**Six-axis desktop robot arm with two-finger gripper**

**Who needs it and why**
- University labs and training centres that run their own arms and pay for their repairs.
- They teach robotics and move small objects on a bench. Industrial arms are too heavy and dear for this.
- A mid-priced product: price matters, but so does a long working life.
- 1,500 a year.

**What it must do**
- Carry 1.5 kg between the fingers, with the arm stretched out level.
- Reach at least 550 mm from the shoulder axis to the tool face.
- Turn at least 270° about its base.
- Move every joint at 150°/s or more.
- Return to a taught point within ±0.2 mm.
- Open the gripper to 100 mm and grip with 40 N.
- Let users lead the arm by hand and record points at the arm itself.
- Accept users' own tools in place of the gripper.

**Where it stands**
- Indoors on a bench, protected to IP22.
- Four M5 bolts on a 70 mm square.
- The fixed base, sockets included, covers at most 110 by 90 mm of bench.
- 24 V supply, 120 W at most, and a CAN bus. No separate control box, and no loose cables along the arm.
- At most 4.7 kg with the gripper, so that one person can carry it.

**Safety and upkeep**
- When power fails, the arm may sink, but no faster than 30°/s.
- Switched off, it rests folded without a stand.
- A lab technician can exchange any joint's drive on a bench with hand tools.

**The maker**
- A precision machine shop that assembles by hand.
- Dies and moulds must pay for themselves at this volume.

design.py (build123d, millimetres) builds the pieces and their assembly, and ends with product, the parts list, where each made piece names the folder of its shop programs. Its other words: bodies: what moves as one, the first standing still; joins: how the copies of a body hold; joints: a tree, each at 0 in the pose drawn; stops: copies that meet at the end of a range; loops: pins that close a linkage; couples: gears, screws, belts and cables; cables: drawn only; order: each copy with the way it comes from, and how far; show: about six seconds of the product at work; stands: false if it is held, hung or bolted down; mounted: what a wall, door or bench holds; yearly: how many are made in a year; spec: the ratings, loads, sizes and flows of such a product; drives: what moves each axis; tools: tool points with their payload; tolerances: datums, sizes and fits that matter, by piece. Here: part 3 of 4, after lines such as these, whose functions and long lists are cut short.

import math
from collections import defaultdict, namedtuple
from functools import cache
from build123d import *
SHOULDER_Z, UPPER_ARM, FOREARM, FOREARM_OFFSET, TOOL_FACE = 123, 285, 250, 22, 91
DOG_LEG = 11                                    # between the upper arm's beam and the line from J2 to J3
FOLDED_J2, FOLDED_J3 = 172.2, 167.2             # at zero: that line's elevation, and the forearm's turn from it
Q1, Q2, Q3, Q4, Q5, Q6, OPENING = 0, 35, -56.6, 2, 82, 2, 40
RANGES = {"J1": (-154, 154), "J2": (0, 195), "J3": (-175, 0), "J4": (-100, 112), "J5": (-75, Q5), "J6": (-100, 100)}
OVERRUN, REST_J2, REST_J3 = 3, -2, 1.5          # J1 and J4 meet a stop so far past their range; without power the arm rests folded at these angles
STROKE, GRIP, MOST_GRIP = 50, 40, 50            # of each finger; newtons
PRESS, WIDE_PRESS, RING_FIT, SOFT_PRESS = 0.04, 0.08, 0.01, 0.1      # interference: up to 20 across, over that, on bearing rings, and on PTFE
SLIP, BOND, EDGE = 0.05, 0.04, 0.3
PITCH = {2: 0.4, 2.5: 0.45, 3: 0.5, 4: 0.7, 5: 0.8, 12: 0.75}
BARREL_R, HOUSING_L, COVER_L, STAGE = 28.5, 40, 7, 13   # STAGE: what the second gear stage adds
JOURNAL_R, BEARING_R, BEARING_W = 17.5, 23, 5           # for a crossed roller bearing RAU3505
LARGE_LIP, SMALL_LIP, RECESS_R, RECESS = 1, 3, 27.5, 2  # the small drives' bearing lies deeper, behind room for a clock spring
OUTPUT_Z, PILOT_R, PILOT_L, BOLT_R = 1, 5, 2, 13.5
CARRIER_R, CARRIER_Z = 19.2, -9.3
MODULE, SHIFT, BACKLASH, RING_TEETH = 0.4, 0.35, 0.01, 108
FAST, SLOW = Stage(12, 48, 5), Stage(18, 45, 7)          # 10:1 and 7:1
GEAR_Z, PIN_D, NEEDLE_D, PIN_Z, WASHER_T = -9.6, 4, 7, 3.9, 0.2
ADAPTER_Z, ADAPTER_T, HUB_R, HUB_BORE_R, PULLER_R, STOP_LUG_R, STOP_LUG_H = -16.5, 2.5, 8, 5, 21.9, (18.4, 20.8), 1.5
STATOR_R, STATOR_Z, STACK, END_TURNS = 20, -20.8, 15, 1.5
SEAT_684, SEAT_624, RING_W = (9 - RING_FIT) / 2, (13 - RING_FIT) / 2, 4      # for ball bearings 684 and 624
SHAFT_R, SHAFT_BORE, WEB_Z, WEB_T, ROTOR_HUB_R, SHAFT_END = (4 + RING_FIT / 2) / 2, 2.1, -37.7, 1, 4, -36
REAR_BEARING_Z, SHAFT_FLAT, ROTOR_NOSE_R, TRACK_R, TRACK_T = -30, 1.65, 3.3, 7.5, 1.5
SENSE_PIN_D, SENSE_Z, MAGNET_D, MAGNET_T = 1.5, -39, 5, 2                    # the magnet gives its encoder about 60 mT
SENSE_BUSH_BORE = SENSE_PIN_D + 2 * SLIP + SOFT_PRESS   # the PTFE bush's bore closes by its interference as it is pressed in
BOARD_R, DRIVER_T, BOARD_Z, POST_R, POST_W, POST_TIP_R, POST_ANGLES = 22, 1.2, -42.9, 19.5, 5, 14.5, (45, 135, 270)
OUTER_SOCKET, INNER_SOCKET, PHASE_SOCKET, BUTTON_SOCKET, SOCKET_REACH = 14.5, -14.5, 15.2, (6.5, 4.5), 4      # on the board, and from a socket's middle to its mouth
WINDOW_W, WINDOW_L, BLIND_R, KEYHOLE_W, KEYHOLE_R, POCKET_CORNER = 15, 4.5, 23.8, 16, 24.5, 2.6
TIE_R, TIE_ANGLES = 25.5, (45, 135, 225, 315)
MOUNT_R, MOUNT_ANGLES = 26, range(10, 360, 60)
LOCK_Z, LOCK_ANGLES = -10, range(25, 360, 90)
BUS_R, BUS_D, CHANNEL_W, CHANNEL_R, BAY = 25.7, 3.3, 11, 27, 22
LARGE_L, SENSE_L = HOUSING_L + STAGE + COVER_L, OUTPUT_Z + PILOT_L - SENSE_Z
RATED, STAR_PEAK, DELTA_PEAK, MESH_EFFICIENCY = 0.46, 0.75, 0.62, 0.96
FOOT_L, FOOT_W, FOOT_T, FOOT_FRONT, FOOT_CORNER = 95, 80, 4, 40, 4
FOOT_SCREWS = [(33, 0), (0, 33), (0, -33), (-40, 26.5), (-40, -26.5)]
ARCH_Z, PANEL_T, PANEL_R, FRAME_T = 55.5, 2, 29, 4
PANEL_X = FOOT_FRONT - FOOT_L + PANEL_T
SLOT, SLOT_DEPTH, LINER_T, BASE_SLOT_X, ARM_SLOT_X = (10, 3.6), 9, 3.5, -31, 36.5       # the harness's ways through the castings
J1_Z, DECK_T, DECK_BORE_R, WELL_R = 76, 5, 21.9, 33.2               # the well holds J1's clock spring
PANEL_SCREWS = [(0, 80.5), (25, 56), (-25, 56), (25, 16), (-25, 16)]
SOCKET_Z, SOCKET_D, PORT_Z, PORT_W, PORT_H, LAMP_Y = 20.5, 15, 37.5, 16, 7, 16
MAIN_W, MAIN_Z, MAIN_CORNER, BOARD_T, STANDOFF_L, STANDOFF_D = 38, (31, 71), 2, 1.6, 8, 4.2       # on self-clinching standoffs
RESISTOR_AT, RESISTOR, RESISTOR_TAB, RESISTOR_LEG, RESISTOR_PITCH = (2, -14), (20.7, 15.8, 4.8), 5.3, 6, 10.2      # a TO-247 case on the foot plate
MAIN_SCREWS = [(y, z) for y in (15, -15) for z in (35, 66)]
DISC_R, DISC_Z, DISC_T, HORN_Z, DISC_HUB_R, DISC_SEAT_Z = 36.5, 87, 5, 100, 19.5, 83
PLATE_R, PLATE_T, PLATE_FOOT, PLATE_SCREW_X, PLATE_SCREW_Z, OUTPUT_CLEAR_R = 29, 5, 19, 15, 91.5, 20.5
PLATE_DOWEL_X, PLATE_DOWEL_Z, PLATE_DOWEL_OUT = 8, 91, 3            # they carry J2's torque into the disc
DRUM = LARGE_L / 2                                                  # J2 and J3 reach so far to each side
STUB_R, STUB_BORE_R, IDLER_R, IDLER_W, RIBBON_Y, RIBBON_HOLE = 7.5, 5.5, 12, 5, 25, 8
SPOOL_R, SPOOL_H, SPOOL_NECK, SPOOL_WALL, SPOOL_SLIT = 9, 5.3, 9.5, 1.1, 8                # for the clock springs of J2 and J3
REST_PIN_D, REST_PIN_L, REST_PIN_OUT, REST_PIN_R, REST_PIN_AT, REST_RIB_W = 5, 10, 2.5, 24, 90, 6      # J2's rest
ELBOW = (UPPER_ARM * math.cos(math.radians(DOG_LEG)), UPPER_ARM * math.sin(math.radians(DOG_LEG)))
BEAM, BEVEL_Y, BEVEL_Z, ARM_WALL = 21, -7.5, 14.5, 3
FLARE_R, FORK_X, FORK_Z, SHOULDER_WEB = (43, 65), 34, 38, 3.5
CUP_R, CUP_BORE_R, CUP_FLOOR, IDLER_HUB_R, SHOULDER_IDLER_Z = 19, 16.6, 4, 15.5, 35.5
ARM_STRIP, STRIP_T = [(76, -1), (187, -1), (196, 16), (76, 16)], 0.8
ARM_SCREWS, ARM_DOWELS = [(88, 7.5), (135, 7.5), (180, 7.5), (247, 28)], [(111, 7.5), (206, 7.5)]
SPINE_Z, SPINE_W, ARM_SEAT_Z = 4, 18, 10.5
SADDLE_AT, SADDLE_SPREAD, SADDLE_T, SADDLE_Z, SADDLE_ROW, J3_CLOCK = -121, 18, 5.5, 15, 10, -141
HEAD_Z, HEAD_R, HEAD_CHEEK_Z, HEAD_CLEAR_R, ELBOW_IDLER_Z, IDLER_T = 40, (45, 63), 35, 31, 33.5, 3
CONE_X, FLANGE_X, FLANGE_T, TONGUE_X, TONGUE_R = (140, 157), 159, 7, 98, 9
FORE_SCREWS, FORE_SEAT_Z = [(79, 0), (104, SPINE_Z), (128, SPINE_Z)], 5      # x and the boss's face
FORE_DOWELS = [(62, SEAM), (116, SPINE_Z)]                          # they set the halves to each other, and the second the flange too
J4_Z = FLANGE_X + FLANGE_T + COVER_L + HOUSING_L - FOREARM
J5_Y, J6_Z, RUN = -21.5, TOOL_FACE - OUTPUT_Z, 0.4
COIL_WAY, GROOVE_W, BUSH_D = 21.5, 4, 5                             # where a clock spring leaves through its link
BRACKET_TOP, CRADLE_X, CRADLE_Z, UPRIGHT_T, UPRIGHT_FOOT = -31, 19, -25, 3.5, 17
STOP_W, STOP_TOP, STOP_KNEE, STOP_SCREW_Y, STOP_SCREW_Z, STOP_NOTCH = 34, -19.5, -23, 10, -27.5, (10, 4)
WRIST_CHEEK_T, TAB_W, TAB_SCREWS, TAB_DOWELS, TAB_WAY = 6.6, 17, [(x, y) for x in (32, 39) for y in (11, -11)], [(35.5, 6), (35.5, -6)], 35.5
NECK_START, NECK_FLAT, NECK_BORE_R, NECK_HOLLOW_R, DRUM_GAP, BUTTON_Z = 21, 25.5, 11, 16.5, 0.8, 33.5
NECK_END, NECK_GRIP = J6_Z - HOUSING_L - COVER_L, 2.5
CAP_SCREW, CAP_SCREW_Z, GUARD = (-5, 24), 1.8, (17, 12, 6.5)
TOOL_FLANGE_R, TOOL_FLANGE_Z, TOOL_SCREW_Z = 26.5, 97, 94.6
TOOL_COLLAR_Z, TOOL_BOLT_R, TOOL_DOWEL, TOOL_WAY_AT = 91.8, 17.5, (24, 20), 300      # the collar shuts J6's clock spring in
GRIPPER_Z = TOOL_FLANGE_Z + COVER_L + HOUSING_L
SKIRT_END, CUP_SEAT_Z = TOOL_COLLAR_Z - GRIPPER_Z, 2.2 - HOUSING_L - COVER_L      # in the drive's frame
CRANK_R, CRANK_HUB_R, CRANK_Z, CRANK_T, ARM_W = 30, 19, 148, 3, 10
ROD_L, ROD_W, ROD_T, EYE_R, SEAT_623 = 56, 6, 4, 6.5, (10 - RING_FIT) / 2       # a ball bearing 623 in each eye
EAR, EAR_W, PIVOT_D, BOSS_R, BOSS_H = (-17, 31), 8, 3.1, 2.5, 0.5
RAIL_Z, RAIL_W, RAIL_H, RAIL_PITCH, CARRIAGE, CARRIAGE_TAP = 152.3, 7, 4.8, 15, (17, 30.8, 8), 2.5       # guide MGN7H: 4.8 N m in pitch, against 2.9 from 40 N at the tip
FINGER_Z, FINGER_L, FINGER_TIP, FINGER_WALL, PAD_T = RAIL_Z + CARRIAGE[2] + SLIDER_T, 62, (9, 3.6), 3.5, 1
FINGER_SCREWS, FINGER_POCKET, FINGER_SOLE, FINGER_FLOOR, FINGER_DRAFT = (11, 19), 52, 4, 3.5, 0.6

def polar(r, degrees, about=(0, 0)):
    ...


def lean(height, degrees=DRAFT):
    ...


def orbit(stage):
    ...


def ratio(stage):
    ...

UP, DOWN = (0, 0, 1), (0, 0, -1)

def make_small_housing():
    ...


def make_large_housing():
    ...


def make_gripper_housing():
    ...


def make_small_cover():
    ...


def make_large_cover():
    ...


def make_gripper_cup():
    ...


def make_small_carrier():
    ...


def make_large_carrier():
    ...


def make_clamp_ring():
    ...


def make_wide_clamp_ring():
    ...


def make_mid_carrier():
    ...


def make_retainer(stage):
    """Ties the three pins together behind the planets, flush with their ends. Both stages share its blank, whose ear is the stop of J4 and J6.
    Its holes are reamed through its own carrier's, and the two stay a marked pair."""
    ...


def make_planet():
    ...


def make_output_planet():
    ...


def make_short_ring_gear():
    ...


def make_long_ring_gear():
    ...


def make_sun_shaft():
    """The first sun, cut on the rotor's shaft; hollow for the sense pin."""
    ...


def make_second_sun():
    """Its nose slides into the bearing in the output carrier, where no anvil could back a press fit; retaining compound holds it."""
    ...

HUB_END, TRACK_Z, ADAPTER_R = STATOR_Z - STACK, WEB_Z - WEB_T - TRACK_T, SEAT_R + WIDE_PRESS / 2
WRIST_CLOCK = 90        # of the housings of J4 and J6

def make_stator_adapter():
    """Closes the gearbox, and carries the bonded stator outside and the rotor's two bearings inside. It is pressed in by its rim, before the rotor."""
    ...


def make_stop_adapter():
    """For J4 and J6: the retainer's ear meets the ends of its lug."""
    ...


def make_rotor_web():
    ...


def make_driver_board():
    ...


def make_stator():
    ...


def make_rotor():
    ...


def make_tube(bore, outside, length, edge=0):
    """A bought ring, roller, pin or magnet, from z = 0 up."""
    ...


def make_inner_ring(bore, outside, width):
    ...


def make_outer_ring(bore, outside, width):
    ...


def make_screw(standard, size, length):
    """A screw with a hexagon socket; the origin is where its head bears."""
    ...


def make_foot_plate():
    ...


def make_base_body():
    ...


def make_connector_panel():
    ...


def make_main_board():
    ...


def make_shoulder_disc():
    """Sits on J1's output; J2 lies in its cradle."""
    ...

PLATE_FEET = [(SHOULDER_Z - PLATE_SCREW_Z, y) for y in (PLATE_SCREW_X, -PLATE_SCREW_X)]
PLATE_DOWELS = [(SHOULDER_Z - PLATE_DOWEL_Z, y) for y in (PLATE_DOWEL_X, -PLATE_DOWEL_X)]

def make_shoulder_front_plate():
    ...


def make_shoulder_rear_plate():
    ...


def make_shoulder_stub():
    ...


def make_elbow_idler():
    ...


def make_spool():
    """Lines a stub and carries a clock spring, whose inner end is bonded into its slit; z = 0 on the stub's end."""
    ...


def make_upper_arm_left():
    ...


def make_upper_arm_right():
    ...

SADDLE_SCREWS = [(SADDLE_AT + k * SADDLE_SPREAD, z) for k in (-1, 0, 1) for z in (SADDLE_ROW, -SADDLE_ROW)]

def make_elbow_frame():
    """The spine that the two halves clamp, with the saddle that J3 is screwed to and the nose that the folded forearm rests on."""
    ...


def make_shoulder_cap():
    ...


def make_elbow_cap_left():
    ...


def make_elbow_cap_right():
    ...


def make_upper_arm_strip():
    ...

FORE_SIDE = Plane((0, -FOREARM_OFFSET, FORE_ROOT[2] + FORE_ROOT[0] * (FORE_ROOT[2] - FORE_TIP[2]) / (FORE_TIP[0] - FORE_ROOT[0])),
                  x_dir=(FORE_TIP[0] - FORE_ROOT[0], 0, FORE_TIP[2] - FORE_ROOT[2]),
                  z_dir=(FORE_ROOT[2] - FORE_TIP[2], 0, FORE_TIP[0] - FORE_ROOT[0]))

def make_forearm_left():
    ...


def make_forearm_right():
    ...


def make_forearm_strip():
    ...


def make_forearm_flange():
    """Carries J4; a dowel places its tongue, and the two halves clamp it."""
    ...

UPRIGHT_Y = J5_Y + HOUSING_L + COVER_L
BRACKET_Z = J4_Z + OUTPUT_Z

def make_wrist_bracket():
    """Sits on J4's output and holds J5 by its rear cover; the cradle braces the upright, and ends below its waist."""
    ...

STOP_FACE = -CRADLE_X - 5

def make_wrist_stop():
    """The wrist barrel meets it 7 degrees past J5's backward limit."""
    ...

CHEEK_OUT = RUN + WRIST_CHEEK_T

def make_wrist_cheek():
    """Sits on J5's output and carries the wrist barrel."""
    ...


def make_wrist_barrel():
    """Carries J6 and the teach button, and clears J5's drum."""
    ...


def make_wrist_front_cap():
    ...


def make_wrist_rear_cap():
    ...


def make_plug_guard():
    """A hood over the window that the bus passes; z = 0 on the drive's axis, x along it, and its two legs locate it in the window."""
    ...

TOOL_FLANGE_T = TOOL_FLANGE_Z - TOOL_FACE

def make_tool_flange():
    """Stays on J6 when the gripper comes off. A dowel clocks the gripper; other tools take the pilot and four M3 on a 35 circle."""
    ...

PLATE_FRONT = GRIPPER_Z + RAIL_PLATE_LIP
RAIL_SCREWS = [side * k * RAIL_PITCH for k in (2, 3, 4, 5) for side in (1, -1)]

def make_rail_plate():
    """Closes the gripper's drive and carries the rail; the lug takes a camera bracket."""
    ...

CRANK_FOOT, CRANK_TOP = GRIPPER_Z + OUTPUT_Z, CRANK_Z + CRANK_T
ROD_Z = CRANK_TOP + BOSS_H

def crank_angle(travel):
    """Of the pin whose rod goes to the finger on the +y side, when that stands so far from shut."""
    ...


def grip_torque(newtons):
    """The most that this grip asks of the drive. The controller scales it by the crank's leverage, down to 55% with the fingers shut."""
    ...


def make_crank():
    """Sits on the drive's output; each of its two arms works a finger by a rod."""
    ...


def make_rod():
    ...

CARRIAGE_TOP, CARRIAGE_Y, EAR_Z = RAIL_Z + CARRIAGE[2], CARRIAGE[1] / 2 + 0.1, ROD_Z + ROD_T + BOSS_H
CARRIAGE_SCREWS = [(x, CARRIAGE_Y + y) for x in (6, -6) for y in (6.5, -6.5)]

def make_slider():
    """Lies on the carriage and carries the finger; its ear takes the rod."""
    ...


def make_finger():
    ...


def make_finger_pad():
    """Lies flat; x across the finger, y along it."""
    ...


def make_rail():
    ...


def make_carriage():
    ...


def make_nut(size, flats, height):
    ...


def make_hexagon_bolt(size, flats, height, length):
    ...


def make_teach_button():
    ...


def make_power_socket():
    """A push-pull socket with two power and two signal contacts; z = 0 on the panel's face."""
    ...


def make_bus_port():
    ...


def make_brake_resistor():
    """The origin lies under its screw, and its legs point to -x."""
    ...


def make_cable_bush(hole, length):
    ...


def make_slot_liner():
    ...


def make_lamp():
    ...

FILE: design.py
# ======== Frames of the links

def raised(origin, elevation):
    """A frame whose x rises at that angle in the arm's plane, with z across the arm."""
    x, z = polar(1, elevation)
    return Location(Plane(origin, x_dir=(x, 0, z), z_dir=(0, 1, 0)))


def facing(origin, z_dir, x_dir):
    return Location(Plane(origin, x_dir=x_dir, z_dir=z_dir))


def point(frame, *p):
    return [round(v, 3) for v in (frame * Pos(*p)).position]


def way(frame, *d):
    return [round(v, 6) for v in (frame * Pos(*d)).position - frame.position]


BASE = Location()
SHOULDER = Rot(0, 0, Q1)
UPPER = SHOULDER * raised((0, 0, SHOULDER_Z), FOLDED_J2 - Q2 + DOG_LEG)
FORE = UPPER * Pos(*ELBOW) * Rot(0, 0, DOG_LEG + FOLDED_J3 + Q3)
FORE_AXIS = FORE * facing((0, -FOREARM_OFFSET, 0), (1, 0, 0), (0, 1, 0))
WRIST_0 = FORE_AXIS * Pos(0, 0, FOREARM)
WRIST_1 = WRIST_0 * Rot(0, 0, Q4)
WRIST_2 = WRIST_1 * Rot(0, Q5, 0)
TOOL = WRIST_2 * Rot(0, 0, Q6)
PANEL = facing((PANEL_X - PANEL_T, 0, 0), (1, 0, 0), (0, 1, 0))
J5_OUT = WRIST_2 * facing((0, J5_Y, 0), (0, -1, 0), (0, 0, 1))
TRAVEL = OPENING / 2
CRANK_TURN = crank_angle(TRAVEL)
FLIP = Rot(180, 0, 0)
DRIVE = {"J1": Pos(0, 0, J1_Z) * Rot(0, 0, 180),
         "J2": SHOULDER * facing((0, -DRUM, SHOULDER_Z), (0, -1, 0), DOWN),
         "J3": UPPER * facing((*ELBOW, -DRUM), DOWN, (*polar(1, J3_CLOCK), 0)),
         "J4": WRIST_0 * Pos(0, 0, J4_Z) * Rot(0, 0, WRIST_CLOCK),
         "J5": WRIST_1 * facing((0, J5_Y, 0), (0, -1, 0), DOWN),
         "J6": WRIST_2 * Pos(0, 0, J6_Z) * Rot(0, 0, WRIST_CLOCK),
         "gripper": TOOL * Pos(0, 0, GRIPPER_Z)}
OUTPUT = {"J1": SHOULDER * Pos(0, 0, J1_Z), "J2": UPPER * Pos(0, 0, -DRUM) * FLIP, "J3": FORE * Pos(0, 0, -DRUM) * FLIP,
          "J4": WRIST_1 * Pos(0, 0, J4_Z),
          "J5": J5_OUT, "J6": TOOL * Pos(0, 0, J6_Z), "gripper": TOOL * Pos(0, 0, GRIPPER_Z) * Rot(0, 0, CRANK_TURN)}
BACK = {name: DRIVE[name] * Pos(0, 0, -LARGE_L) * FLIP for name in ("J2", "J3")}
LINKS = ["base", "shoulder", "upper arm", "forearm", "wrist 1", "wrist 2", "hand", "crank"]

# ======== Copies, joins, joints and the order of assembly

PLACES, BODIES, JOINS, JOINTS, LOOPS, COUPLES, DRIVES, STOPS = defaultdict(list), {link: [] for link in LINKS}, [], [], [], [], [], []


def put(name, place, body):
    PLACES[name].append(place)
    BODIES.setdefault(body, []).append(copy := f"{name}-{len(PLACES[name])}")
    return copy


def step(copies, frame, direction, travel=70):
    return {"put": [copies] if isinstance(copies, str) else list(copies), "from": way(frame, *direction), "travel": travel}


def first(copy):
    return {"put": [copy]}


def group(name, steps, frame, direction, travel=90):
    return [{"group": name, "steps": steps}, step("@" + name, frame, direction, travel)]


def screws(name, frame, heads, outward, body):
    """One step that drives screws whose heads bear at those points."""
    return step([put(name, frame * Location(Plane(p, z_dir=outward)), body) for p in heads], frame, outward, 25)


def join(how, copy, *others):
    JOINS.extend([copy, other, how] for other in others)


def hinge(name, on, moves, frame, axis, **more):
    JOINTS.append({"name": name, "type": "hinge", "on": on, "moves": moves, "at": point(frame, 0, 0, 0), "axis": axis, **more})


def stops(name, angles, *between):
    now = dict(zip(RANGES, (Q1, Q2, Q3, Q4, Q5, Q6)))[name]
    STOPS.extend({"joint": name, "at": round(angle - now, 2), "between": list(between)} for angle in angles)


def overrun(name):
    low, high = RANGES[name]
    return low - OVERRUN, high + OVERRUN


def bearing(size, place, inner_body, outer_body, shaft, seat, seated="press", on_shaft="press"):
    rings = put(f"Bearing {size} inner ring", place, inner_body), put(f"Bearing {size} outer ring", place, outer_body)
    if shaft:
        join(on_shaft, rings[0], shaft)
    join(seated, rings[1], seat)
    return rings


def planets(name, stage, frame, z, turn, carrier, body, joint, axis, pin, pin_z, ring_gear):
    """Three planets on their washers, bearings and pins, and their retainer. turn: the carrier's angle; joint: the carrier's.
    A ball bearing is bonded into its planet first, then pressed by its inner ring up against the shim."""
    spots = [frame * Rot(0, 0, turn + a) * Pos(orbit(stage), 0, 0) for a in (0, 120, 240)]
    pins = [put(pin, p * Pos(0, 0, pin_z), body) for p in spots]
    washers = [put("Shim", p * Pos(0, 0, z), body) if stage is FAST else put("Thrust washer", p * Pos(0, 0, CARRIER_Z - WASHER_T), body) for p in spots]
    wheels, steps = [], [step(pins, frame, UP, 30), step(washers, frame, DOWN, 30)]
    for k, (spot, axle) in enumerate(zip(spots, pins), 1):
        own, seat = f"{name} {k}", spot * Pos(0, 0, z - stage.width)
        wheels.append(put("Planet" if stage is FAST else "Output planet", seat * Rot(0, 0, (180 - turn * RING_TEETH) / stage.planet), own))
        if stage is FAST:
            rings = bearing("684", spot * Pos(0, 0, z - RING_W), body, own, axle, wheels[-1], "glue")
            steps += group(own, [first(wheels[-1]), step(rings, frame, UP, 15)], frame, DOWN, 30)
        else:
            steps += [step(put("Needle cage", seat, own), frame, DOWN, 30), step(wheels[-1], frame, DOWN, 30)]
        hinge(own, body, own, seat, axis)
        COUPLES.append({"follows": own, "drive": joint, "ratio": -RING_TEETH / stage.planet, "between": [wheels[-1], ring_gear], "planet": True})
    retainer = put("Planet retainer" if stage is FAST else "Output retainer", frame * Rot(0, 0, turn) * Pos(0, 0, pin_z), body)
    join("press", carrier, *pins)
    join("press", retainer, *pins)
    return wheels, retainer, [*steps, step(retainer, frame, DOWN, 30)]

def drive(name, size, cover_name, axis_sign=1):
    """One integrated drive between two links. Gives the steps that build it."""
    k = list(DRIVE).index(name)
    fixed, moving, rotor, front, large = LINKS[k], LINKS[k + 1], f"{name} rotor", DRIVE[name], size == "Large"
    rear, axis = front * Pos(0, 0, -STAGE * large), way(front, 0, 0, axis_sign)
    x, y, _ = way(front.inverse() * OUTPUT[name], 1, 0, 0)
    turn, stages = math.degrees(math.atan2(y, x)), [SLOW, FAST] if large else [FAST]
    ends, now = (RANGES[name], (Q1, Q2, Q3, Q4, Q5, Q6)[k]) if name in RANGES else ((-crank_angle(0), -crank_angle(STROKE)), -CRANK_TURN)
    straight = {"after": {"J5": -Q5}} if name == "J3" else {}       # the elbow folds fully only with the wrist straight
    hinge(name, fixed, moving, front, axis, range=[round(end - now, 2) for end in ends], **straight)

    housing = put(f"{size} housing", front, fixed)
    carrier = put("Large carrier" if large else "Small carrier", front * Rot(0, 0, turn), moving)
    lip = front * Pos(0, 0, -(LARGE_LIP if large else SMALL_LIP))
    rings = bearing("crossed roller", lip * Pos(0, 0, -BEARING_W), moving, fixed, carrier, housing)
    ring_gear = put("Long ring gear" if large else "Short ring gear", front * Rot(0, 0, 180 / RING_TEETH), fixed)
    clamp = put("Clamp ring" if large else "Wide clamp ring", lip, moving)
    sense = put(f"Sense pin {SENSE_L + STAGE * large}", rear * Pos(0, 0, SENSE_Z), moving)       # flush with the pilot's face
    pin, pin_z = ("Planet pin 22", PIN_Z - 22) if large else ("Planet pin 20", PIN_Z - 20)
    wheels, retainer, gearing = planets(f"{name} {'output ' * large}planet", stages[0], front, GEAR_Z, turn, carrier, moving, name, axis, pin, pin_z,
                                        ring_gear)
    join("press", housing, ring_gear)
    join("press", carrier, clamp)
    join("glue", carrier, sense)
    output, second = [first(carrier), *gearing, step(sense, front, DOWN)], []
    if large:
        mid, turn = f"{name} mid carrier", turn * ratio(SLOW) + 180 / SLOW.sun * (SLOW.planet % 2)
        sun, disc = put("Second sun", front * Rot(0, 0, turn), mid), put("Mid carrier", front * Rot(0, 0, turn), mid)
        output.insert(1, step(bearing("684", front * Pos(0, 0, CARRIER_Z), mid, moving, sun, carrier, on_shaft="glue"), front, DOWN, 20))
        hinge(mid, fixed, mid, front * Pos(0, 0, CARRIER_Z + 2), axis)
        COUPLES.append({"follows": mid, "drive": name, "ratio": ratio(SLOW), "between": [sun, wheels[0]], "planet": True})
        wheels, retainer, gearing = planets(f"{name} planet", FAST, rear, GEAR_Z, turn, disc, mid, mid, axis, "Planet pin 10", PIN_Z - 20, ring_gear)
        join("glue", disc, sun)
        second = group(f"{name} first stage", [first(disc), *gearing, step(sun, front, UP, 30)], front, DOWN)
        locks = [put("Set screw M3x5", front * Rot(0, 0, a) * facing((BARREL_R + WIDE_PRESS / 2, 0, LOCK_Z), (1, 0, 0), UP), fixed)
                 for a in LOCK_ANGLES]
        second += [step(lock, front, (*polar(1, a), 0), 15) for lock, a in zip(locks, LOCK_ANGLES)]

    spun, stopped = rear * Rot(0, 0, turn * ratio(FAST)), name in ("J4", "J6")
    adapter, stator = put("Stop adapter" if stopped else "Stator adapter", rear, fixed), put("Stator", rear, fixed)
    shaft, web, bell = put("Sun shaft", spun, rotor), put("Rotor web", spun, rotor), put("Rotor", spun, rotor)
    track, steady = put("Rotor track magnet", rear * Pos(0, 0, TRACK_Z), rotor), put("Sense bush", rear * Pos(0, 0, SHAFT_END), rotor)
    magnet = put("Output magnet", rear * Pos(0, 0, SENSE_Z), moving)
    # The front bearing is pressed onto the bare shaft. A stepped ram then bears on its outer ring and on the sun, and an anvil in the hub backs the rear one
    spindle = [first(shaft), step(bearing("624", rear * Pos(0, 0, ADAPTER_Z - 5), rotor, fixed, shaft, adapter), front, DOWN, 30),
               step(steady, front, DOWN, 15)]
    motor = [first(adapter), step(bearing("684", rear * Pos(0, 0, REAR_BEARING_Z), rotor, fixed, shaft, adapter), front, UP, 30),
             *group(f"{name} spindle", spindle, front, UP, 40), step(stator, front, DOWN, 30)]
    hinge(rotor, fixed, rotor, rear * Pos(0, 0, STATOR_Z), axis)
    COUPLES.append({"follows": rotor, "drive": mid if large else name, "ratio": ratio(FAST), "between": [shaft, wheels[0]], "planet": True})
    join("press", adapter, housing)
    join("press", shaft, steady)
    join("glue", adapter, stator)
    join("glue", web, shaft, bell, track)
    join("glue", magnet, sense)
    if stopped:
        stops(name, overrun("J4"), retainer, adapter)

    lid, board = put(cover_name, rear, fixed), put("Driver board", rear * Pos(0, 0, BOARD_Z), fixed)
    fixing = screws("Screw M2x5", rear, [(*polar(POST_R, a), BOARD_Z + DRIVER_T) for a in POST_ANGLES], UP, fixed)
    # With 1.5 kg in the fingers at full reach, J2 holds 25 N m of its 29.7, J3 13, and J4 and J5 4.3 of their 4.4. The controller limits the gripper's torque
    gain = math.prod(map(ratio, stages)) * MESH_EFFICIENCY ** len(stages)
    rated, peak = (RATED * gain, (DELTA_PEAK if large else STAR_PEAK) * gain) if name in RANGES else map(grip_torque, (GRIP, MOST_GRIP))
    DRIVES.append({"joint": name, "by": [stator, bell], "rated": round(rated, 1), "peak": round(peak, 1),
                   "speed": {"J1": 180, "J2": 195, "J3": 180}.get(name, 225), "brake": False})
    return [first(housing), step(rings, front, DOWN), step(ring_gear, front, DOWN), *group(f"{name} output", output, front, DOWN),
            step(clamp, front, UP, 15), *second, *group(f"{name} motor", motor, front, DOWN),
            *group(f"{name} bell", [first(web), step(bell, front, UP, 30), step(track, front, DOWN, 20)], front, DOWN, 40),
            step(magnet, front, DOWN, 15), *group(f"{name} cover", [first(lid), step(board, front, UP, 20), fixing], front, DOWN, 30)]


def ties(name, screw, behind):
    """The four screws through a drive's cover, their heads so far behind it."""
    length = LARGE_L if name in ("J1", "J2", "J3") else HOUSING_L + COVER_L
    return screws(screw, DRIVE[name], [(*polar(TIE_R, a), -length - behind) for a in TIE_ANGLES], DOWN, LINKS[list(DRIVE).index(name)])


def output_screws(name, screw, grip):
    return screws(screw, OUTPUT[name], [(*polar(BOLT_R, a), OUTPUT_Z + grip) for a in range(30, 360, 60)], UP, LINKS[list(DRIVE).index(name) + 1])


def bush(name, place, body, wall):
    """Lines a hole that the harness passes."""
    join("glue", wall, liner := put(name, place, body))
    return step(liner, place, UP, 15)


def base_steps():
    body, panel = put("Base body", BASE, "base"), put("Connector panel", PANEL, "base")
    j1 = [*drive("J1", "Large", "Large cover"), ties("J1", "Screw M2.5x14", 0)]
    board_face = PANEL_T + STANDOFF_L
    socket, nut = put("Power socket", PANEL * Pos(0, SOCKET_Z, 0) * FLIP, "base"), put("Socket nut", PANEL * Pos(0, SOCKET_Z, PANEL_T), "base")
    lamp = put("Status lamp", PANEL * Pos(LAMP_Y, SOCKET_Z, PANEL_T + 1) * FLIP, "base")
    posts = [put("Standoff", PANEL * Pos(y, z, 0), "base") for y, z in MAIN_SCREWS]
    board, port = put("Main board", PANEL * Pos(0, 0, board_face), "base"), put("Bus port", PANEL * Pos(0, PORT_Z, board_face) * FLIP, "base")
    join("glue", panel, lamp)
    join("press", panel, *posts)        # clinched
    join("solder", board, port)
    fitted = [first(panel), step(posts, PANEL, DOWN, 20), step(socket, PANEL, DOWN, 30), step(nut, PANEL, UP, 30), step(lamp, PANEL, UP, 20),
              *group("controller", [first(board), step(port, PANEL, DOWN, 20)], PANEL, UP, 30),
              screws("Screw M2.5x6", PANEL, [(y, z, board_face + BOARD_T) for y, z in MAIN_SCREWS], UP, "base")]
    foot = [first(put("Foot plate", BASE, "base")), step(put("Brake resistor", Pos(*RESISTOR_AT, FOOT_T), "base"), BASE, UP, 20),
            screws("Button screw M3x8", BASE, [(*RESISTOR_AT, FOOT_T + RESISTOR[2])], UP, "base")]
    return [first(body), bush("Slot liner", Pos(BASE_SLOT_X, 0, J1_Z + DECK_T - LINER_T), "base", body), *group("J1", j1, BASE, DOWN),
            screws("Countersunk M3x10", DRIVE["J1"], [(*polar(MOUNT_R, a), DECK_T - 0.09) for a in MOUNT_ANGLES], UP, "base"),
            *group("foot", foot, BASE, DOWN, 20), screws("Countersunk M3x10", BASE, [(x, y, 0.09) for x, y in FOOT_SCREWS], DOWN, "base"),
            *group("panel", fitted, PANEL, DOWN, 40), screws("Countersunk M2.5x6", PANEL, [(y, z, 0.05) for y, z in PANEL_SCREWS], DOWN, "base")]


def shoulder_steps():
    front, back = DRIVE["J2"], BACK["J2"]
    disc = put("Shoulder disc", SHOULDER, "shoulder")
    near, far = put("Shoulder front plate", front, "shoulder"), put("Shoulder rear plate", back, "shoulder")
    stub = put("Shoulder stub", back, "shoulder")
    rest = put("Rest pin", back * Pos(*polar(REST_PIN_R, REST_PIN_AT), PLATE_T + REST_PIN_OUT - REST_PIN_L), "shoulder")
    dowels = [[put("Dowel 4x10", frame * Pos(*p, PLATE_DOWEL_OUT - 10), "shoulder") for p in PLATE_DOWELS] for frame in (front, back)]
    join("press", far, stub, rest)
    join("press", disc, *dowels[0], *dowels[1])
    stops("J1", overrun("J1"), disc, "Base body-1")
    stops("J2", [REST_J2], "Upper arm left-1", rest)
    return [*group("disc", [first(disc), step(dowels[0], front, UP, 20), step(dowels[1], back, UP, 20),
                            bush("Cable bush 8x7.4", SHOULDER * Pos(0, RIBBON_Y, DISC_Z), "shoulder", disc)], BASE, UP, 30),
            output_screws("J1", "Screw M3x12", DISC_SEAT_Z - J1_Z - OUTPUT_Z), *group("J2", drive("J2", "Large", "Large cover", -1), BASE, UP),
            step(near, front, UP, 20), screws("Button screw M3x10", front, [(*polar(MOUNT_R, a), PLATE_T) for a in MOUNT_ANGLES], UP, "shoulder"),
            *group("shoulder idler", [first(far), step(stub, back, DOWN, 20), step(rest, back, UP, 20)], back, UP, 20),
            ties("J2", "Screw M2.5x16", PLATE_T - 2.7),
            *(screws("Screw M3x8", frame, [(*p, PLATE_T - 3) for p in PLATE_FEET], UP, "shoulder") for frame in (front, back))]


def guard(name, body):
    hood = put("Plug guard", DRIVE[name] * facing((0, 0, -HOUSING_L - WINDOW_L / 2), (1, 0, 0), UP), body)
    join("glue", hood, [c for c in BODIES[body] if c.startswith("Small cover")][0])
    return step(hood, DRIVE[name], (1, 0, 0), 20)


def capped(name, frame, body):
    """One screw holds a wrist cap, and its peg clocks it."""
    return [step(put(name, frame, body), frame, UP, 20), screws("Countersunk M2x4", frame, [(*CAP_SCREW, CAP_SCREW_Z)], UP, body)]


def wrist_steps():
    """From the forearm's flange out to the tool face."""
    flange, bracket = put("Forearm flange", FORE_AXIS, "forearm"), put("Wrist bracket", WRIST_1, "wrist 1")
    barrel, cheek = put("Wrist barrel", WRIST_2, "wrist 2"), put("Wrist cheek", J5_OUT, "wrist 2")
    j4, j5, j6 = drive("J4", "Small", "Small cover"), drive("J5", "Small", "Small cover", -1), drive("J6", "Small", "Small cover")
    dowels = [put("Dowel 2x8", J5_OUT * Pos(*p, RUN - 3.5), "wrist 2") for p in TAB_DOWELS]
    tongue_dowel = put("Dowel 4x18", FORE * Pos(FORE_DOWELS[1][0], -FOREARM_OFFSET, -9), "forearm")
    join("press", barrel, *dowels)
    join("press", flange, tongue_dowel)
    button = put("Teach button", WRIST_2 * facing((-NECK_FLAT, 0, BUTTON_Z), (-1, 0, 0), UP), "wrist 2")
    j6 += [step(barrel, WRIST_2, DOWN, 30), ties("J6", "Screw M2.5x16", NECK_GRIP), step(button, WRIST_2, (-1, 0, 0), 20), guard("J6", "wrist 2"),
           step(dowels, J5_OUT, UP, 15), step(cheek, J5_OUT, UP, 20), bush("Cable bush 5x4", J5_OUT * Pos(COIL_WAY, 0, OUTPUT_Z), "wrist 2", cheek),
           bush("Cable bush 5x10", J5_OUT * Pos(TAB_WAY, 0, NECK_HOLLOW_R + J5_Y), "wrist 2", cheek),
           screws("Screw M3x10", J5_OUT, [(*p, CHEEK_OUT - 3) for p in TAB_SCREWS], UP, "wrist 2")]
    return [*j4, *group("forearm flange", [first(flange), step(tongue_dowel, FORE, UP, 20)], WRIST_0, DOWN, 20),
            ties("J4", "Screw M2.5x16", FLANGE_T - 4.7), guard("J4", "forearm"), step(bracket, WRIST_1, UP, 20),
            bush("Cable bush 5x7", WRIST_1 * Pos(0, COIL_WAY, BRACKET_Z), "wrist 1", bracket),
            output_screws("J4", "Screw M3x10", 4),
            *group("J5", j5, WRIST_1, UP), ties("J5", "Button screw M2.5x16", UPRIGHT_T - 1.5),
            step(put("Wrist stop", WRIST_1, "wrist 1"), WRIST_1, (-1, 0, 0), 20),
            screws("Button screw M2.5x8", WRIST_1, [(STOP_FACE, y, STOP_SCREW_Z) for y in (STOP_SCREW_Y, -STOP_SCREW_Y)], (-1, 0, 0), "wrist 1"),
            *group("J6", j6, J5_OUT, UP), output_screws("J5", "Screw M3x10", CHEEK_OUT - 3 - OUTPUT_Z),
            *capped("Wrist front cap", J5_OUT * Pos(0, 0, CHEEK_OUT), "wrist 2"),
            *capped("Wrist rear cap", WRIST_1 * facing((0, UPRIGHT_Y + UPRIGHT_T, 0), (0, 1, 0), DOWN), "wrist 1")]


def arm_steps():
    """J3 on its frame, the forearm and wrist on J3, then the upper arm's halves round the shoulder."""
    back, stub = BACK["J3"], "Shoulder stub-1"
    idler, frame = put("Elbow idler", back, "upper arm"), put("Elbow frame", UPPER, "upper arm")
    right, left = put("Upper arm right", UPPER, "upper arm"), put("Upper arm left", UPPER, "upper arm")
    fore_right, fore_left = put("Forearm right", FORE, "forearm"), put("Forearm left", FORE, "forearm")
    dowels = [put("Dowel 4x18", UPPER * Pos(*p, -9), "upper arm") for p in ARM_DOWELS]
    head_dowel = put("Dowel 4x10", FORE * Pos(FORE_DOWELS[0][0], -FOREARM_OFFSET, -5), "forearm")
    join("press", frame, *dowels)
    join("press", fore_right, head_dowel)
    stops("J3", [REST_J3], fore_left, frame)
    elbow = [*drive("J3", "Large", "Large cover", -1), step(idler, back, UP, 20),
             ties("J3", "Button screw M2.5x16", IDLER_T - 1.5), step(frame, UPPER, (*polar(1, SADDLE_AT), 0), 30),
             *(screws("Countersunk M3x10", UPPER, [(*polar(BARREL_R + SADDLE_T - 0.09, a, ELBOW), z) for z in (SADDLE_ROW, -SADDLE_ROW)],
                      (*polar(1, a), 0), "upper arm") for a in sorted({a for a, _ in SADDLE_SCREWS})),
             step(dowels, UPPER, UP, 20), *group("forearm half", [first(fore_right), step(head_dowel, FORE, UP, 20)], UPPER, DOWN, 60),
             output_screws("J3", "Screw M3x10", CUP_FLOOR), *group("wrist", wrist_steps(), UPPER, UP),
             *group("forearm idler", [first(fore_left),
                                      step(bearing("6802", FORE * Pos(0, 0, ELBOW_IDLER_Z), "upper arm", "forearm", idler, fore_left,
                                                   on_shaft="glue"), UPPER, DOWN, 50)], UPPER, UP),
             bush("Spool", back * Pos(0, 0, ELBOW_IDLER_Z + IDLER_W - DRUM), "upper arm", idler),
             *(screws("Screw M3x18" if z else "Screw M3x10", FORE, [(x, -FOREARM_OFFSET, z + FORE_SEAT_Z)], UP, "forearm") for x, z in FORE_SCREWS)]
    steps = [step(right, UPPER, DOWN, 60), output_screws("J2", "Screw M3x10", CUP_FLOOR), *group("elbow", elbow, UPPER, UP, 120),
             *group("upper arm idler", [first(left), bush("Slot liner", UPPER * Pos(ARM_SLOT_X, 0, FORK_Z + SHOULDER_WEB - LINER_T), "upper arm", left),
                                        step(bearing("6802", UPPER * Pos(0, 0, SHOULDER_IDLER_Z), "shoulder", "upper arm", stub, left,
                                                     on_shaft="glue"), UPPER, DOWN, 50)], UPPER, UP),
             screws("Screw M4x20", UPPER, [(*p, ARM_SEAT_Z) for p in ARM_SCREWS], UP, "upper arm"),
             bush("Spool", BACK["J2"] * Pos(0, 0, SHOULDER_IDLER_Z + IDLER_W - DRUM), "shoulder", stub)]
    for side, half, fore_half, name in ((1, left, fore_left, "left"), (-1, right, fore_right, "right")):
        caps = [put("Shoulder cap", UPPER * Rot(90 - 90 * side, 0, 0), "upper arm"), put(f"Elbow cap {name}", UPPER, "upper arm")]
        arm_strip = put("Upper arm strip", UPPER * Pos(0, 0, side * (BEAM - STRIP_T / 2) - STRIP_T / 2), "upper arm")
        face = Location(FORE_SIDE) if side > 0 else Location(Plane(*(Vector(v.X, v.Y, -v.Z)
                                                                     for v in (FORE_SIDE.origin, FORE_SIDE.x_dir, -FORE_SIDE.z_dir))))
        fore_strip = put("Forearm strip", FORE * face * Pos(0, 0, -side * (STRIP_T / 2 + 0.2) - STRIP_T / 2), "forearm")
        join("snap", half, *caps)
        join("glue", half, arm_strip)       # the strips are stuck on with double-sided tape, and peel off
        join("glue", fore_half, fore_strip)
        steps.append(step([*caps, arm_strip, fore_strip], UPPER, (0, 0, side), 20))
    return steps


def gripper_steps():
    flange, plate, crank = put("Tool flange", TOOL, "hand"), put("Rail plate", TOOL, "hand"), put("Crank", TOOL * Rot(0, 0, CRANK_TURN), "crank")
    rail, axis = put("Rail", TOOL * Pos(0, 0, RAIL_Z), "hand"), way(TOOL, 0, 0, 1)
    pin, ear = polar(CRANK_R, CRANK_TURN), (EAR[0], EAR[1] + TRAVEL)
    rod_place = Pos(*pin, ROD_Z) * Rot(0, 0, math.degrees(math.atan2(ear[1] - pin[1], ear[0] - pin[0])))
    linkage, fingers, carriages = [first(crank)], [], {}
    for side, half in (("left", TOOL), ("right", TOOL * Rot(0, 0, 180))):
        body, link, frame, near, far = f"{side} finger", f"{side} rod", half * Pos(0, TRAVEL, 0), half * Pos(*pin, ROD_Z), half * Pos(*ear, ROD_Z)
        rod, bolt = put("Rod", half * rod_place, link), put("Pivot bolt", far * FLIP, body)
        crank_pin = put("Crank pin", near * Pos(0, 0, CRANK_Z + 0.09 - ROD_Z) * FLIP, "crank")
        eyes = [step(bearing("623", place, inner, link, None, rod), TOOL, UP, 15) for place, inner in ((near, "crank"), (far, body))]      # nuts clamp the inner rings
        linkage += [step(crank_pin, TOOL, DOWN, 20), *group(link, [first(rod), *eyes, step(bolt, TOOL, DOWN, 20)], TOOL, UP, 20),
                    step(put("Nut M3", near * Pos(0, 0, ROD_T), "crank"), TOOL, UP, 15)]
        carriages[put("Carriage", frame * Pos(0, CARRIAGE_Y, RAIL_Z), body)] = frame
        slider, finger = put("Slider", frame, body), put("Finger", frame * Pos(0, 0, FINGER_Z), body)
        pad = put("Finger pad", frame * Pos(0, PAD_T, FINGER_Z) * Rot(90, 0, 0), body)
        join("glue", finger, pad)
        hinge(link, "crank", link, near, axis)
        JOINTS.append({"name": body, "type": "slide", "on": "hand", "moves": body, "at": point(frame, 0, CARRIAGE_Y, RAIL_Z + 3),
                       "axis": way(frame, 0, 1, 0), "range": [-TRAVEL, STROKE - TRAVEL]})
        LOOPS.append({"between": [link, body], "at": point(far, 0, 0, ROD_T / 2), "axis": axis})
        fingers += [step(slider, TOOL, UP, 30), screws("Screw M2x4", frame, [(*p, FINGER_Z - 2.5) for p in CARRIAGE_SCREWS], UP, body),
                    step(put("Nut M3", frame * Pos(*EAR, CARRIAGE_TOP), body), TOOL, UP, 15),
                    *group(body, [first(finger), step(pad, frame, (0, -1, 0), 10)], frame, UP, 30),
                    screws("Button screw M3x8", frame,
                           [(0, y, FINGER_Z + FINGER_SOLE - lean(y - PAD_T - FINGER_FLOOR - 1, FINGER_DRAFT)) for y in FINGER_SCREWS], UP, body)]
    hand = [*drive("gripper", "Gripper", "Gripper cup", -1), ties("gripper", "Screw M2x12", -CUP_SEAT_Z - HOUSING_L - COVER_L),
            step(plate, TOOL, UP, 30), screws("Countersunk M3x8", TOOL, [(*polar(MOUNT_R, a), PLATE_FRONT - 0.09) for a in TIE_ANGLES], UP, "hand"),
            *group("linkage", linkage, TOOL, UP, 30), output_screws("gripper", "Screw M3x10", CRANK_TOP - 3 - CRANK_FOOT),
            step([rail, *carriages], TOOL, UP, 30),
            *({**screws("Screw M2x6", TOOL, [(0, y, RAIL_Z + RAIL_H - 2.3) for y in RAIL_SCREWS if (abs(y) > STROKE) == (travel == 0)], UP, "hand"),
               "aside": {copy: way(frame, 0, travel - TRAVEL, 0) for copy, frame in carriages.items()}} for travel in (0, STROKE)), *fingers]
    dowel = put("Dowel 2x8", TOOL * Pos(*polar(*TOOL_DOWEL), TOOL_FACE), "hand")
    join("press", flange, dowel)
    fitted = [first(flange), step(dowel, TOOL, UP, 15), bush("Cable bush 5x4", TOOL * Pos(*polar(COIL_WAY, TOOL_WAY_AT), TOOL_FACE), "hand", flange)]
    return [*group("tool flange", fitted, TOOL, UP, 20), output_screws("J6", "Screw M3x8", TOOL_FLANGE_T - 3), *group("gripper", hand, TOOL, UP, 40),
            *(screws("Countersunk M2x5", TOOL, [(*polar(BARREL_R, a), TOOL_SCREW_Z)], (*polar(1, a), 0), "hand") for a in range(0, 360, 90))]


# Every screw and nut is set with medium threadlocker, and the harness is laid in as each joint is closed; joins and order name neither
ORDER = [*base_steps(), *shoulder_steps(), *arm_steps(), *gripper_steps()]
SCREW_KINDS = {"Screw": "ISO4762", "Button screw": "ISO7380", "Countersunk": "ISO10642", "Set screw": "ISO4026"}
SCREWS = {name: (SCREW_KINDS[kind], size) for name in PLACES for kind, _, size in [name.rpartition(" ")] if kind in SCREW_KINDS}


def copies(name, piece):
    return [place * piece for place in PLACES[name]]


def fasteners(name):
    standard, size = SCREWS[name]
    return copies(name, make_screw(standard, *map(float, size[1:].split("x"))))


if __name__ == "__main__":
    assembly = Compound(children=[
        *copies("Small housing", make_small_housing()),  # Small housing
        *copies("Large housing", make_large_housing()),  # Large housing
        *copies("Gripper housing", make_gripper_housing()),  # Gripper housing
        *copies("Small cover", make_small_cover()),  # Small cover
        *copies("Large cover", make_large_cover()),  # Large cover
        *copies("Gripper cup", make_gripper_cup()),  # Gripper cup
        *copies("Foot plate", make_foot_plate()),  # Foot plate
        *copies("Connector panel", make_connector_panel()),  # Connector panel
        *copies("Shoulder disc", make_shoulder_disc()),  # Shoulder disc
        *copies("Shoulder front plate", make_shoulder_front_plate()),  # Shoulder front plate
        *copies("Shoulder rear plate", make_shoulder_rear_plate()),  # Shoulder rear plate
        *copies("Elbow idler", make_elbow_idler()),  # Elbow idler
        *copies("Wrist stop", make_wrist_stop()),  # Wrist stop
        *copies("Wrist cheek", make_wrist_cheek()),  # Wrist cheek
        *copies("Wrist barrel", make_wrist_barrel()),  # Wrist barrel
        *copies("Tool flange", make_tool_flange()),  # Tool flange
        *copies("Rail plate", make_rail_plate()),  # Rail plate
        *copies("Slider", make_slider()),  # Slider
        *copies("Wrist bracket", make_wrist_bracket()),  # Wrist bracket
        *copies("Crank", make_crank()),  # Crank
        *copies("Rod", make_rod()),  # Rod
        *copies("Stator adapter", make_stator_adapter()),  # Stator adapter
        *copies("Stop adapter", make_stop_adapter()),  # Stop adapter
        *copies("Elbow frame", make_elbow_frame()),  # Elbow frame
        *copies("Forearm flange", make_forearm_flange()),  # Forearm flange
        *copies("Small carrier", make_small_carrier()),  # Small carrier
        *copies("Large carrier", make_large_carrier()),  # Large carrier
        *copies("Clamp ring", make_clamp_ring()),  # Clamp ring
        *copies("Wide clamp ring", make_wide_clamp_ring()),  # Wide clamp ring
        *copies("Rotor web", make_rotor_web()),  # Rotor web
        *copies("Sun shaft", make_sun_shaft()),  # Sun shaft
        *copies("Second sun", make_second_sun()),  # Second sun
        *copies("Planet", make_planet()),  # Planet
        *copies("Output planet", make_output_planet()),  # Output planet
        *copies("Short ring gear", make_short_ring_gear()),  # Short ring gear
        *copies("Long ring gear", make_long_ring_gear()),  # Long ring gear
        *copies("Mid carrier", make_mid_carrier()),  # Mid carrier
        *copies("Shoulder stub", make_shoulder_stub()),  # Shoulder stub
        *copies("Planet retainer", make_retainer(FAST)),  # Planet retainer
        *copies("Output retainer", make_retainer(SLOW)),  # Output retainer
        *copies("Base body", make_base_body()),  # Base body
        *copies("Upper arm left", make_upper_arm_left()),  # Upper arm left
        *copies("Upper arm right", make_upper_arm_right()),  # Upper arm right
        *copies("Forearm left", make_forearm_left()),  # Forearm left
        *copies("Forearm right", make_forearm_right()),  # Forearm right
        *copies("Shoulder cap", make_shoulder_cap()),  # Shoulder cap
        *copies("Elbow cap left", make_elbow_cap_left()),  # Elbow cap left
        *copies("Elbow cap right", make_elbow_cap_right()),  # Elbow cap right
        *copies("Wrist front cap", make_wrist_front_cap()),  # Wrist front cap
        *copies("Wrist rear cap", make_wrist_rear_cap()),  # Wrist rear cap
        *copies("Plug guard", make_plug_guard()),  # Plug guard
        *copies("Spool", make_spool()),  # Spool
        *copies("Upper arm strip", make_upper_arm_strip()),  # Upper arm strip
        *copies("Forearm strip", make_forearm_strip()),  # Forearm strip
        *copies("Finger", make_finger()),  # Finger
        *copies("Finger pad", make_finger_pad()),  # Finger pad
        *copies("Driver board", make_driver_board()),  # Driver board
        *copies("Main board", make_main_board()),  # Main board
        *copies("Stator", make_stator()),  # Stator
        *copies("Rotor", make_rotor()),  # Rotor
        *copies("Rotor track magnet", make_tube(2 * ROTOR_HUB_R + BOND, 2 * TRACK_R, TRACK_T)),  # Rotor track magnet
        *copies("Output magnet", make_tube(SENSE_PIN_D + BOND, MAGNET_D, MAGNET_T)),  # Output magnet
        *copies("Bearing crossed roller inner ring", make_inner_ring(2 * JOURNAL_R, 2 * BEARING_R, BEARING_W)),  # Bearing crossed roller inner ring
        *copies("Bearing crossed roller outer ring", make_outer_ring(2 * JOURNAL_R, 2 * BEARING_R, BEARING_W)),  # Bearing crossed roller outer ring
        *copies("Bearing 623 inner ring", make_inner_ring(3, 10, ROD_T)),  # Bearing 623 inner ring
        *copies("Bearing 623 outer ring", make_outer_ring(3, 10, ROD_T)),  # Bearing 623 outer ring
        *copies("Bearing 624 inner ring", make_inner_ring(4, 13, 5)),  # Bearing 624 inner ring
        *copies("Bearing 624 outer ring", make_outer_ring(4, 13, 5)),  # Bearing 624 outer ring
        *copies("Bearing 684 inner ring", make_inner_ring(4, 9, RING_W)),  # Bearing 684 inner ring
        *copies("Bearing 684 outer ring", make_outer_ring(4, 9, RING_W)),  # Bearing 684 outer ring
        *copies("Bearing 6802 inner ring", make_inner_ring(2 * STUB_R, 2 * IDLER_R, IDLER_W)),  # Bearing 6802 inner ring
        *copies("Bearing 6802 outer ring", make_outer_ring(2 * STUB_R, 2 * IDLER_R, IDLER_W)),  # Bearing 6802 outer ring

        *copies("Planet pin 10", make_tube(0, PIN_D, 10, EDGE)),  # Planet pin 10
        *copies("Planet pin 20", make_tube(0, PIN_D, 20, EDGE)),  # Planet pin 20
        *copies("Planet pin 22", make_tube(0, PIN_D, 22, EDGE)),  # Planet pin 22
        *copies("Needle cage", make_tube(PIN_D + 0.04, NEEDLE_D - 0.02, SLOW.width)),  # Needle cage
        *copies("Shim", make_tube(PIN_D + 0.1, 6, CARRIER_Z - GEAR_Z)),  # Shim
        *copies("Thrust washer", make_tube(PIN_D + 0.1, 10, WASHER_T)),  # Thrust washer
        *copies("Sense pin 42", make_tube(0, SENSE_PIN_D, SENSE_L, 0.2)),  # Sense pin 42
        *copies("Sense pin 55", make_tube(0, SENSE_PIN_D, SENSE_L + STAGE, 0.2)),  # Sense pin 55
        *copies("Sense bush", make_tube(SENSE_BUSH_BORE, SHAFT_BORE + SOFT_PRESS, 4)),  # Sense bush
        *copies("Rest pin", make_tube(0, REST_PIN_D, REST_PIN_L, EDGE)),  # Rest pin
        *copies("Dowel 2x8", make_tube(0, 2, 8, 0.2)),  # Dowel 2x8
        *copies("Dowel 4x10", make_tube(0, 4, 10, 0.4)),  # Dowel 4x10
        *copies("Dowel 4x18", make_tube(0, 4, 18, 0.4)),  # Dowel 4x18
        *copies("Nut M3", make_nut(3, 5.5, 2.4)),  # Nut M3
        *copies("Cable bush 8x7.4", make_cable_bush(RIBBON_HOLE, 7.4)),  # Cable bush 8x7.4
        *copies("Cable bush 5x4", make_cable_bush(BUSH_D, 4)),  # Cable bush 5x4
        *copies("Cable bush 5x7", make_cable_bush(BUSH_D, 7)),  # Cable bush 5x7
        *copies("Cable bush 5x10", make_cable_bush(BUSH_D, 10)),  # Cable bush 5x10
        *copies("Slot liner", make_slot_liner()),  # Slot liner
        *copies("Standoff", make_tube(2.5, STANDOFF_D, PANEL_T + STANDOFF_L)),  # Standoff
        *copies("Power socket", make_power_socket()),  # Power socket
        *copies("Socket nut", make_nut(SOCKET_D, 17, 3)),  # Socket nut
        *copies("Bus port", make_bus_port()),  # Bus port
        *copies("Brake resistor", make_brake_resistor()),  # Brake resistor
        *copies("Status lamp", make_lamp()),  # Status lamp
        *copies("Teach button", make_teach_button()),  # Teach button
        *copies("Rail", make_rail()),  # Rail
        *copies("Carriage", make_carriage()),  # Carriage
        *copies("Crank pin", make_screw("ISO10642", 3, 10)),  # Crank pin
        *copies("Pivot bolt", make_hexagon_bolt(3, 5.5, 2, 12)),  # Pivot bolt
        *fasteners("Set screw M3x5"),  # Set screw M3x5
        *fasteners("Screw M2x5"),  # Screw M2x5
        *fasteners("Screw M2.5x14"),  # Screw M2.5x14
        *fasteners("Screw M2.5x6"),  # Screw M2.5x6
        *fasteners("Countersunk M3x8"),  # Countersunk M3x8
        *fasteners("Countersunk M2.5x6"),  # Countersunk M2.5x6
        *fasteners("Countersunk M3x10"),  # Countersunk M3x10
        *fasteners("Screw M3x12"),  # Screw M3x12
        *fasteners("Button screw M3x10"),  # Button screw M3x10
        *fasteners("Screw M2.5x16"),  # Screw M2.5x16
        *fasteners("Screw M3x8"),  # Screw M3x8
        *fasteners("Button screw M2.5x16"),  # Button screw M2.5x16
        *fasteners("Screw M3x10"),  # Screw M3x10
        *fasteners("Button screw M2.5x8"),  # Button screw M2.5x8
        *fasteners("Countersunk M2x4"),  # Countersunk M2x4
        *fasteners("Screw M3x18"),  # Screw M3x18
        *fasteners("Screw M4x20"),  # Screw M4x20
        *fasteners("Screw M2x4"),  # Screw M2x4
        *fasteners("Button screw M3x8"),  # Button screw M3x8
        *fasteners("Screw M2x12"),  # Screw M2x12
        *fasteners("Screw M2x6"),  # Screw M2x6
        *fasteners("Countersunk M2x5"),  # Countersunk M2x5
    ])


def made(name, material, finish, **more):
    return name, {"folder": name.lower().replace(" ", "_"), "material": material, "finish": finish, **more}


def bought(name, sold_as, material=None, finish=None, grams=None, **more):
    return name, {"bought": sold_as, **{k: v for k, v in (("material", material), ("finish", finish), ("grams", grams)) if v}, **more}


def thread(male, d, pitch, start, end):
    return {"male": male, "d": d, "pitch": pitch, "from": list(start), "to": list(end)}


WROUGHT, STRONG, CAST, GEAR_STEEL, PLASTIC = "aluminium 6061-T6", "aluminium 7075-T6", "aluminium A380", "case-hardening steel 16MnCr5", "PC-ABS"
BLACK, SILVER, TRIM = "#26272a paint", "#b9bbbe paint", "#2c2d30 plastic"
ANODISED = "#232427 anodised"
OUTPUT_BEARING = "crossed roller bearing RAU3505, 35 x 46 x 5"
MOTOR = "frameless outer rotor motor 4015, 24 V, 0.46 N m at 3.4 A in star or 5.9 A in delta"
GUIDE = "miniature linear guide MGN7H, rail 166 long"

PIECES = dict([
    *(made(n, WROUGHT, ANODISED) for n in ("Small housing", "Large housing", "Gripper housing", "Small cover", "Large cover", "Gripper cup",
                                           "Foot plate", "Connector panel", "Shoulder disc",
                                           "Shoulder front plate", "Shoulder rear plate", "Elbow idler", "Wrist stop", "Wrist cheek", "Wrist barrel",
                                           "Tool flange", "Rail plate", "Slider")),
    *(made(n, STRONG, ANODISED) for n in ("Wrist bracket", "Crank", "Rod")),
    *(made(n, WROUGHT, "aluminium") for n in ("Stator adapter", "Stop adapter", "Elbow frame", "Forearm flange")),
    *(made(n, STRONG, "aluminium") for n in ("Small carrier", "Large carrier", "Clamp ring", "Wide clamp ring", "Rotor web")),
    *(made(n, GEAR_STEEL, "steel") for n in ("Sun shaft", "Second sun", "Planet", "Output planet")),
    *(made(n, "alloy steel 42CrMo4", "blackened steel") for n in ("Short ring gear", "Long ring gear", "Mid carrier")),
    made("Shoulder stub", "steel C45", "blackened steel"),
    made("Planet retainer", "steel DC01", "blackened steel"), made("Output retainer", "steel DC01", "blackened steel"),
    made("Base body", CAST, BLACK),
    *(made(n, CAST, SILVER) for n in ("Upper arm left", "Upper arm right", "Forearm left", "Forearm right")),
    *(made(n, PLASTIC, TRIM) for n in ("Shoulder cap", "Elbow cap left", "Elbow cap right", "Wrist front cap", "Wrist rear cap", "Plug guard", "Spool")),
    *(made(n, "PC", TRIM) for n in ("Upper arm strip", "Forearm strip")),
    made("Finger", "PA6-GF30", TRIM),
    made("Finger pad", "rubber NBR", "black rubber"),
    *(made(n, "FR4", "green") for n in ("Driver board", "Main board")),
    bought("Stator", MOTOR, "copper", "copper", 90), bought("Rotor", MOTOR, "steel", "steel", 43),
    bought("Rotor track magnet", "multipole encoder ring magnet, NdFeB N35SH (150 C), 15 x 8 x 1.5", "steel", "nickel", 1.4),
    bought("Output magnet", "diametric ring magnet, NdFeB N35SH (150 C), 5 x 1.5 x 2", "steel", "nickel", 0.3),
    bought("Bearing crossed roller inner ring", OUTPUT_BEARING, "steel", "steel", 8),
    bought("Bearing crossed roller outer ring", OUTPUT_BEARING, "steel", "steel", 15),
    *(bought(f"Bearing {size} {part} ring", f"BEARING {size}") for size in (623, 624, 684, 6802) for part in ("inner", "outer")),
    *(bought(f"Planet pin {n}", f"ISO2338 4x{n}") for n in (10, 20)),
    bought("Planet pin 22", "hardened and ground pin ISO 8734 4 m6 x 22", "bearing steel 100Cr6", "steel"),
    bought("Needle cage", "needle roller bearing K 4 x 7 x 7", "bearing steel 100Cr6", "steel", 0.7),
    bought("Shim", "shim ring 4 x 6 x 0.3", "spring steel", "steel"), bought("Thrust washer", "hardened shim ring 4 x 10 x 0.2", "spring steel", "steel"),
    *(bought(f"Sense pin {n}", f"ground stainless pin 1.5 x {n}", "stainless steel 304", "steel") for n in (SENSE_L, SENSE_L + STAGE)),
    bought("Sense bush", "PTFE tube 2.2 x 1.7, cut 4 long", "PTFE", "white plastic"),
    bought("Rest pin", f"ISO2338 {REST_PIN_D}x{REST_PIN_L}"),
    bought("Dowel 2x8", "ISO2338 2x8"), bought("Dowel 4x10", "ISO2338 4x10"), bought("Dowel 4x18", "ISO2338 4x18"), bought("Nut M3", "ISO4032 M3"),
    *(bought(f"Cable bush {d}x{n}", f"nylon tube {d} x {d - 1}, cut {n} long", "PA6", "black plastic")
      for d, n in ((8, 7.4), (5, 4), (5, 7), (5, 10))),
    bought("Slot liner", "nylon edge grommet strip, cut to length", "PA6", "black plastic"),
    bought("Standoff", "STANDOFF M2.5x10", finish="blackened steel"),
    bought("Power socket", "push-pull panel socket, 2 power contacts 15 A and 2 CAN contacts", "brass", "nickel", 16,
           threads=[thread(True, SOCKET_D, 1, (0, 0, 0), (0, 0, -9))]),
    bought("Socket nut", "panel nut M15 x 1", "brass", "nickel", 2, threads=[thread(False, SOCKET_D, 1, (0, 0, 0), (0, 0, 3))]),
    bought("Bus port", "upright board socket XT30 2+2, 15 A", "PA6", "black plastic", 2),
    bought("Brake resistor", "thick film power resistor TO-247, 8.2 ohm, 100 W, insulated case", "PPS-GF40", "black plastic", 4),
    bought("Status lamp", "LED 3", finish="green plastic"),
    bought("Teach button", "lit push button 12 mm, 3.3 V, momentary", "stainless steel 304", "steel", 6,
           threads=[thread(True, 12, PITCH[12], (0, 0, 0), (0, 0, -8))]),
    bought("Rail", GUIDE, "stainless steel 420", "steel", 36),
    bought("Carriage", GUIDE, "stainless steel 420", "steel", 15,
           threads=[thread(False, 2, PITCH[2], (x, y - CARRIAGE_Y, CARRIAGE[2]), (x, y - CARRIAGE_Y, CARRIAGE[2] - CARRIAGE_TAP))
                    for x, y in CARRIAGE_SCREWS]),
    bought("Crank pin", "ISO10642 M3x10", finish="steel"), bought("Pivot bolt", "ISO4017 M3x12", finish="steel"),
    *(bought(name, " ".join(kind), finish="blackened steel") for name, kind in SCREWS.items())])

# The flat four-core cables by their thickness: their power cores are AWG 20, 24 and 26, and they are 4, 2.7 and 2.5 wide
MAIN_BUS, WRIST_BUS, HAND_BUS = 1.3, 0.9, 0.8
PHASE_LEAD, BEND = 1.1, 3.4        # AWG 22; bends in thicknesses
PLUG_Z, OUTER_MOUTH, INNER_MOUTH = BOARD_Z - 1.2, OUTER_SOCKET + SOCKET_REACH, INNER_SOCKET + SOCKET_REACH
REAR = {name: frame * Pos(0, 0, -STAGE * (name in ("J1", "J2", "J3"))) for name, frame in DRIVE.items()}


def cable(d, colour, *legs):
    """Each leg is a body, a frame and corners in that frame. The corners are rounded; those of a coil, as far as they can be."""
    corners = [(body, Vector(point(frame, *p[:3])), len(p) > 3) for body, frame, points in legs for p in points]
    through = [(*corners[0][:2], corners[1][1] - corners[0][1])]
    for (_, before, _), (body, here, coiled), (_, after, _) in zip(corners, corners[1:], corners[2:]):
        into, out = here - before, after - here
        cut = min(into.length, out.length) / 2 if coiled else max(BEND * d * math.tan(math.radians(into.get_angle(out)) / 2), 0.5)
        for place, heading in ((here - into.normalized() * cut, into), (here + out.normalized() * cut, out)):
            if (place - through[-1][1]).dot(heading.normalized()) > 0.4:
                through.append((body, place, heading))
    through.append((*corners[-1][:2], corners[-1][1] - corners[-2][1]))
    return {"d": d, "finish": f"{colour} rubber",
            "through": [[body, [round(v, 2) for v in p], [round(v, 3) for v in heading.normalized()]] for body, p, heading in through]}


def clock_spring(fixed, moving, frame, radii, angles, z):
    """The two halves of a flat coil that winds and unwinds as the joint turns."""
    count = round(abs(angles[1] - angles[0]) / 30)
    turns = [(*polar(*(a + (b - a) * k / count for a, b in (radii, angles))), z, "coil") for k in range(count + 1)]
    return (fixed, frame, turns[:count // 2]), (moving, frame, turns[count // 2:])


def through_stub(body, name):
    return body, REAR[name], [(INNER_MOUTH, 0, PLUG_Z), (-1, 0, PLUG_Z - 0.5)]


def off_spool(fixed, moving, name, z, outer, end):
    """Up the stub, out through the spool's slit, and round it."""
    return (through_stub(fixed, name), (fixed, BACK[name], [(0, -3, z - DRUM), (SPOOL_R + 2.5, 0.5, z - DRUM)]),
            *clock_spring(fixed, moving, BACK[name], (SPOOL_R + 3, outer), (50, end), z - DRUM))


def through_wall(body, name):
    return body, REAR[name], [(OUTER_MOUTH, 0, PLUG_Z), (BUS_R + 0.3, 0, PLUG_Z), (BUS_R + 0.3, 0, COIL_Z)]
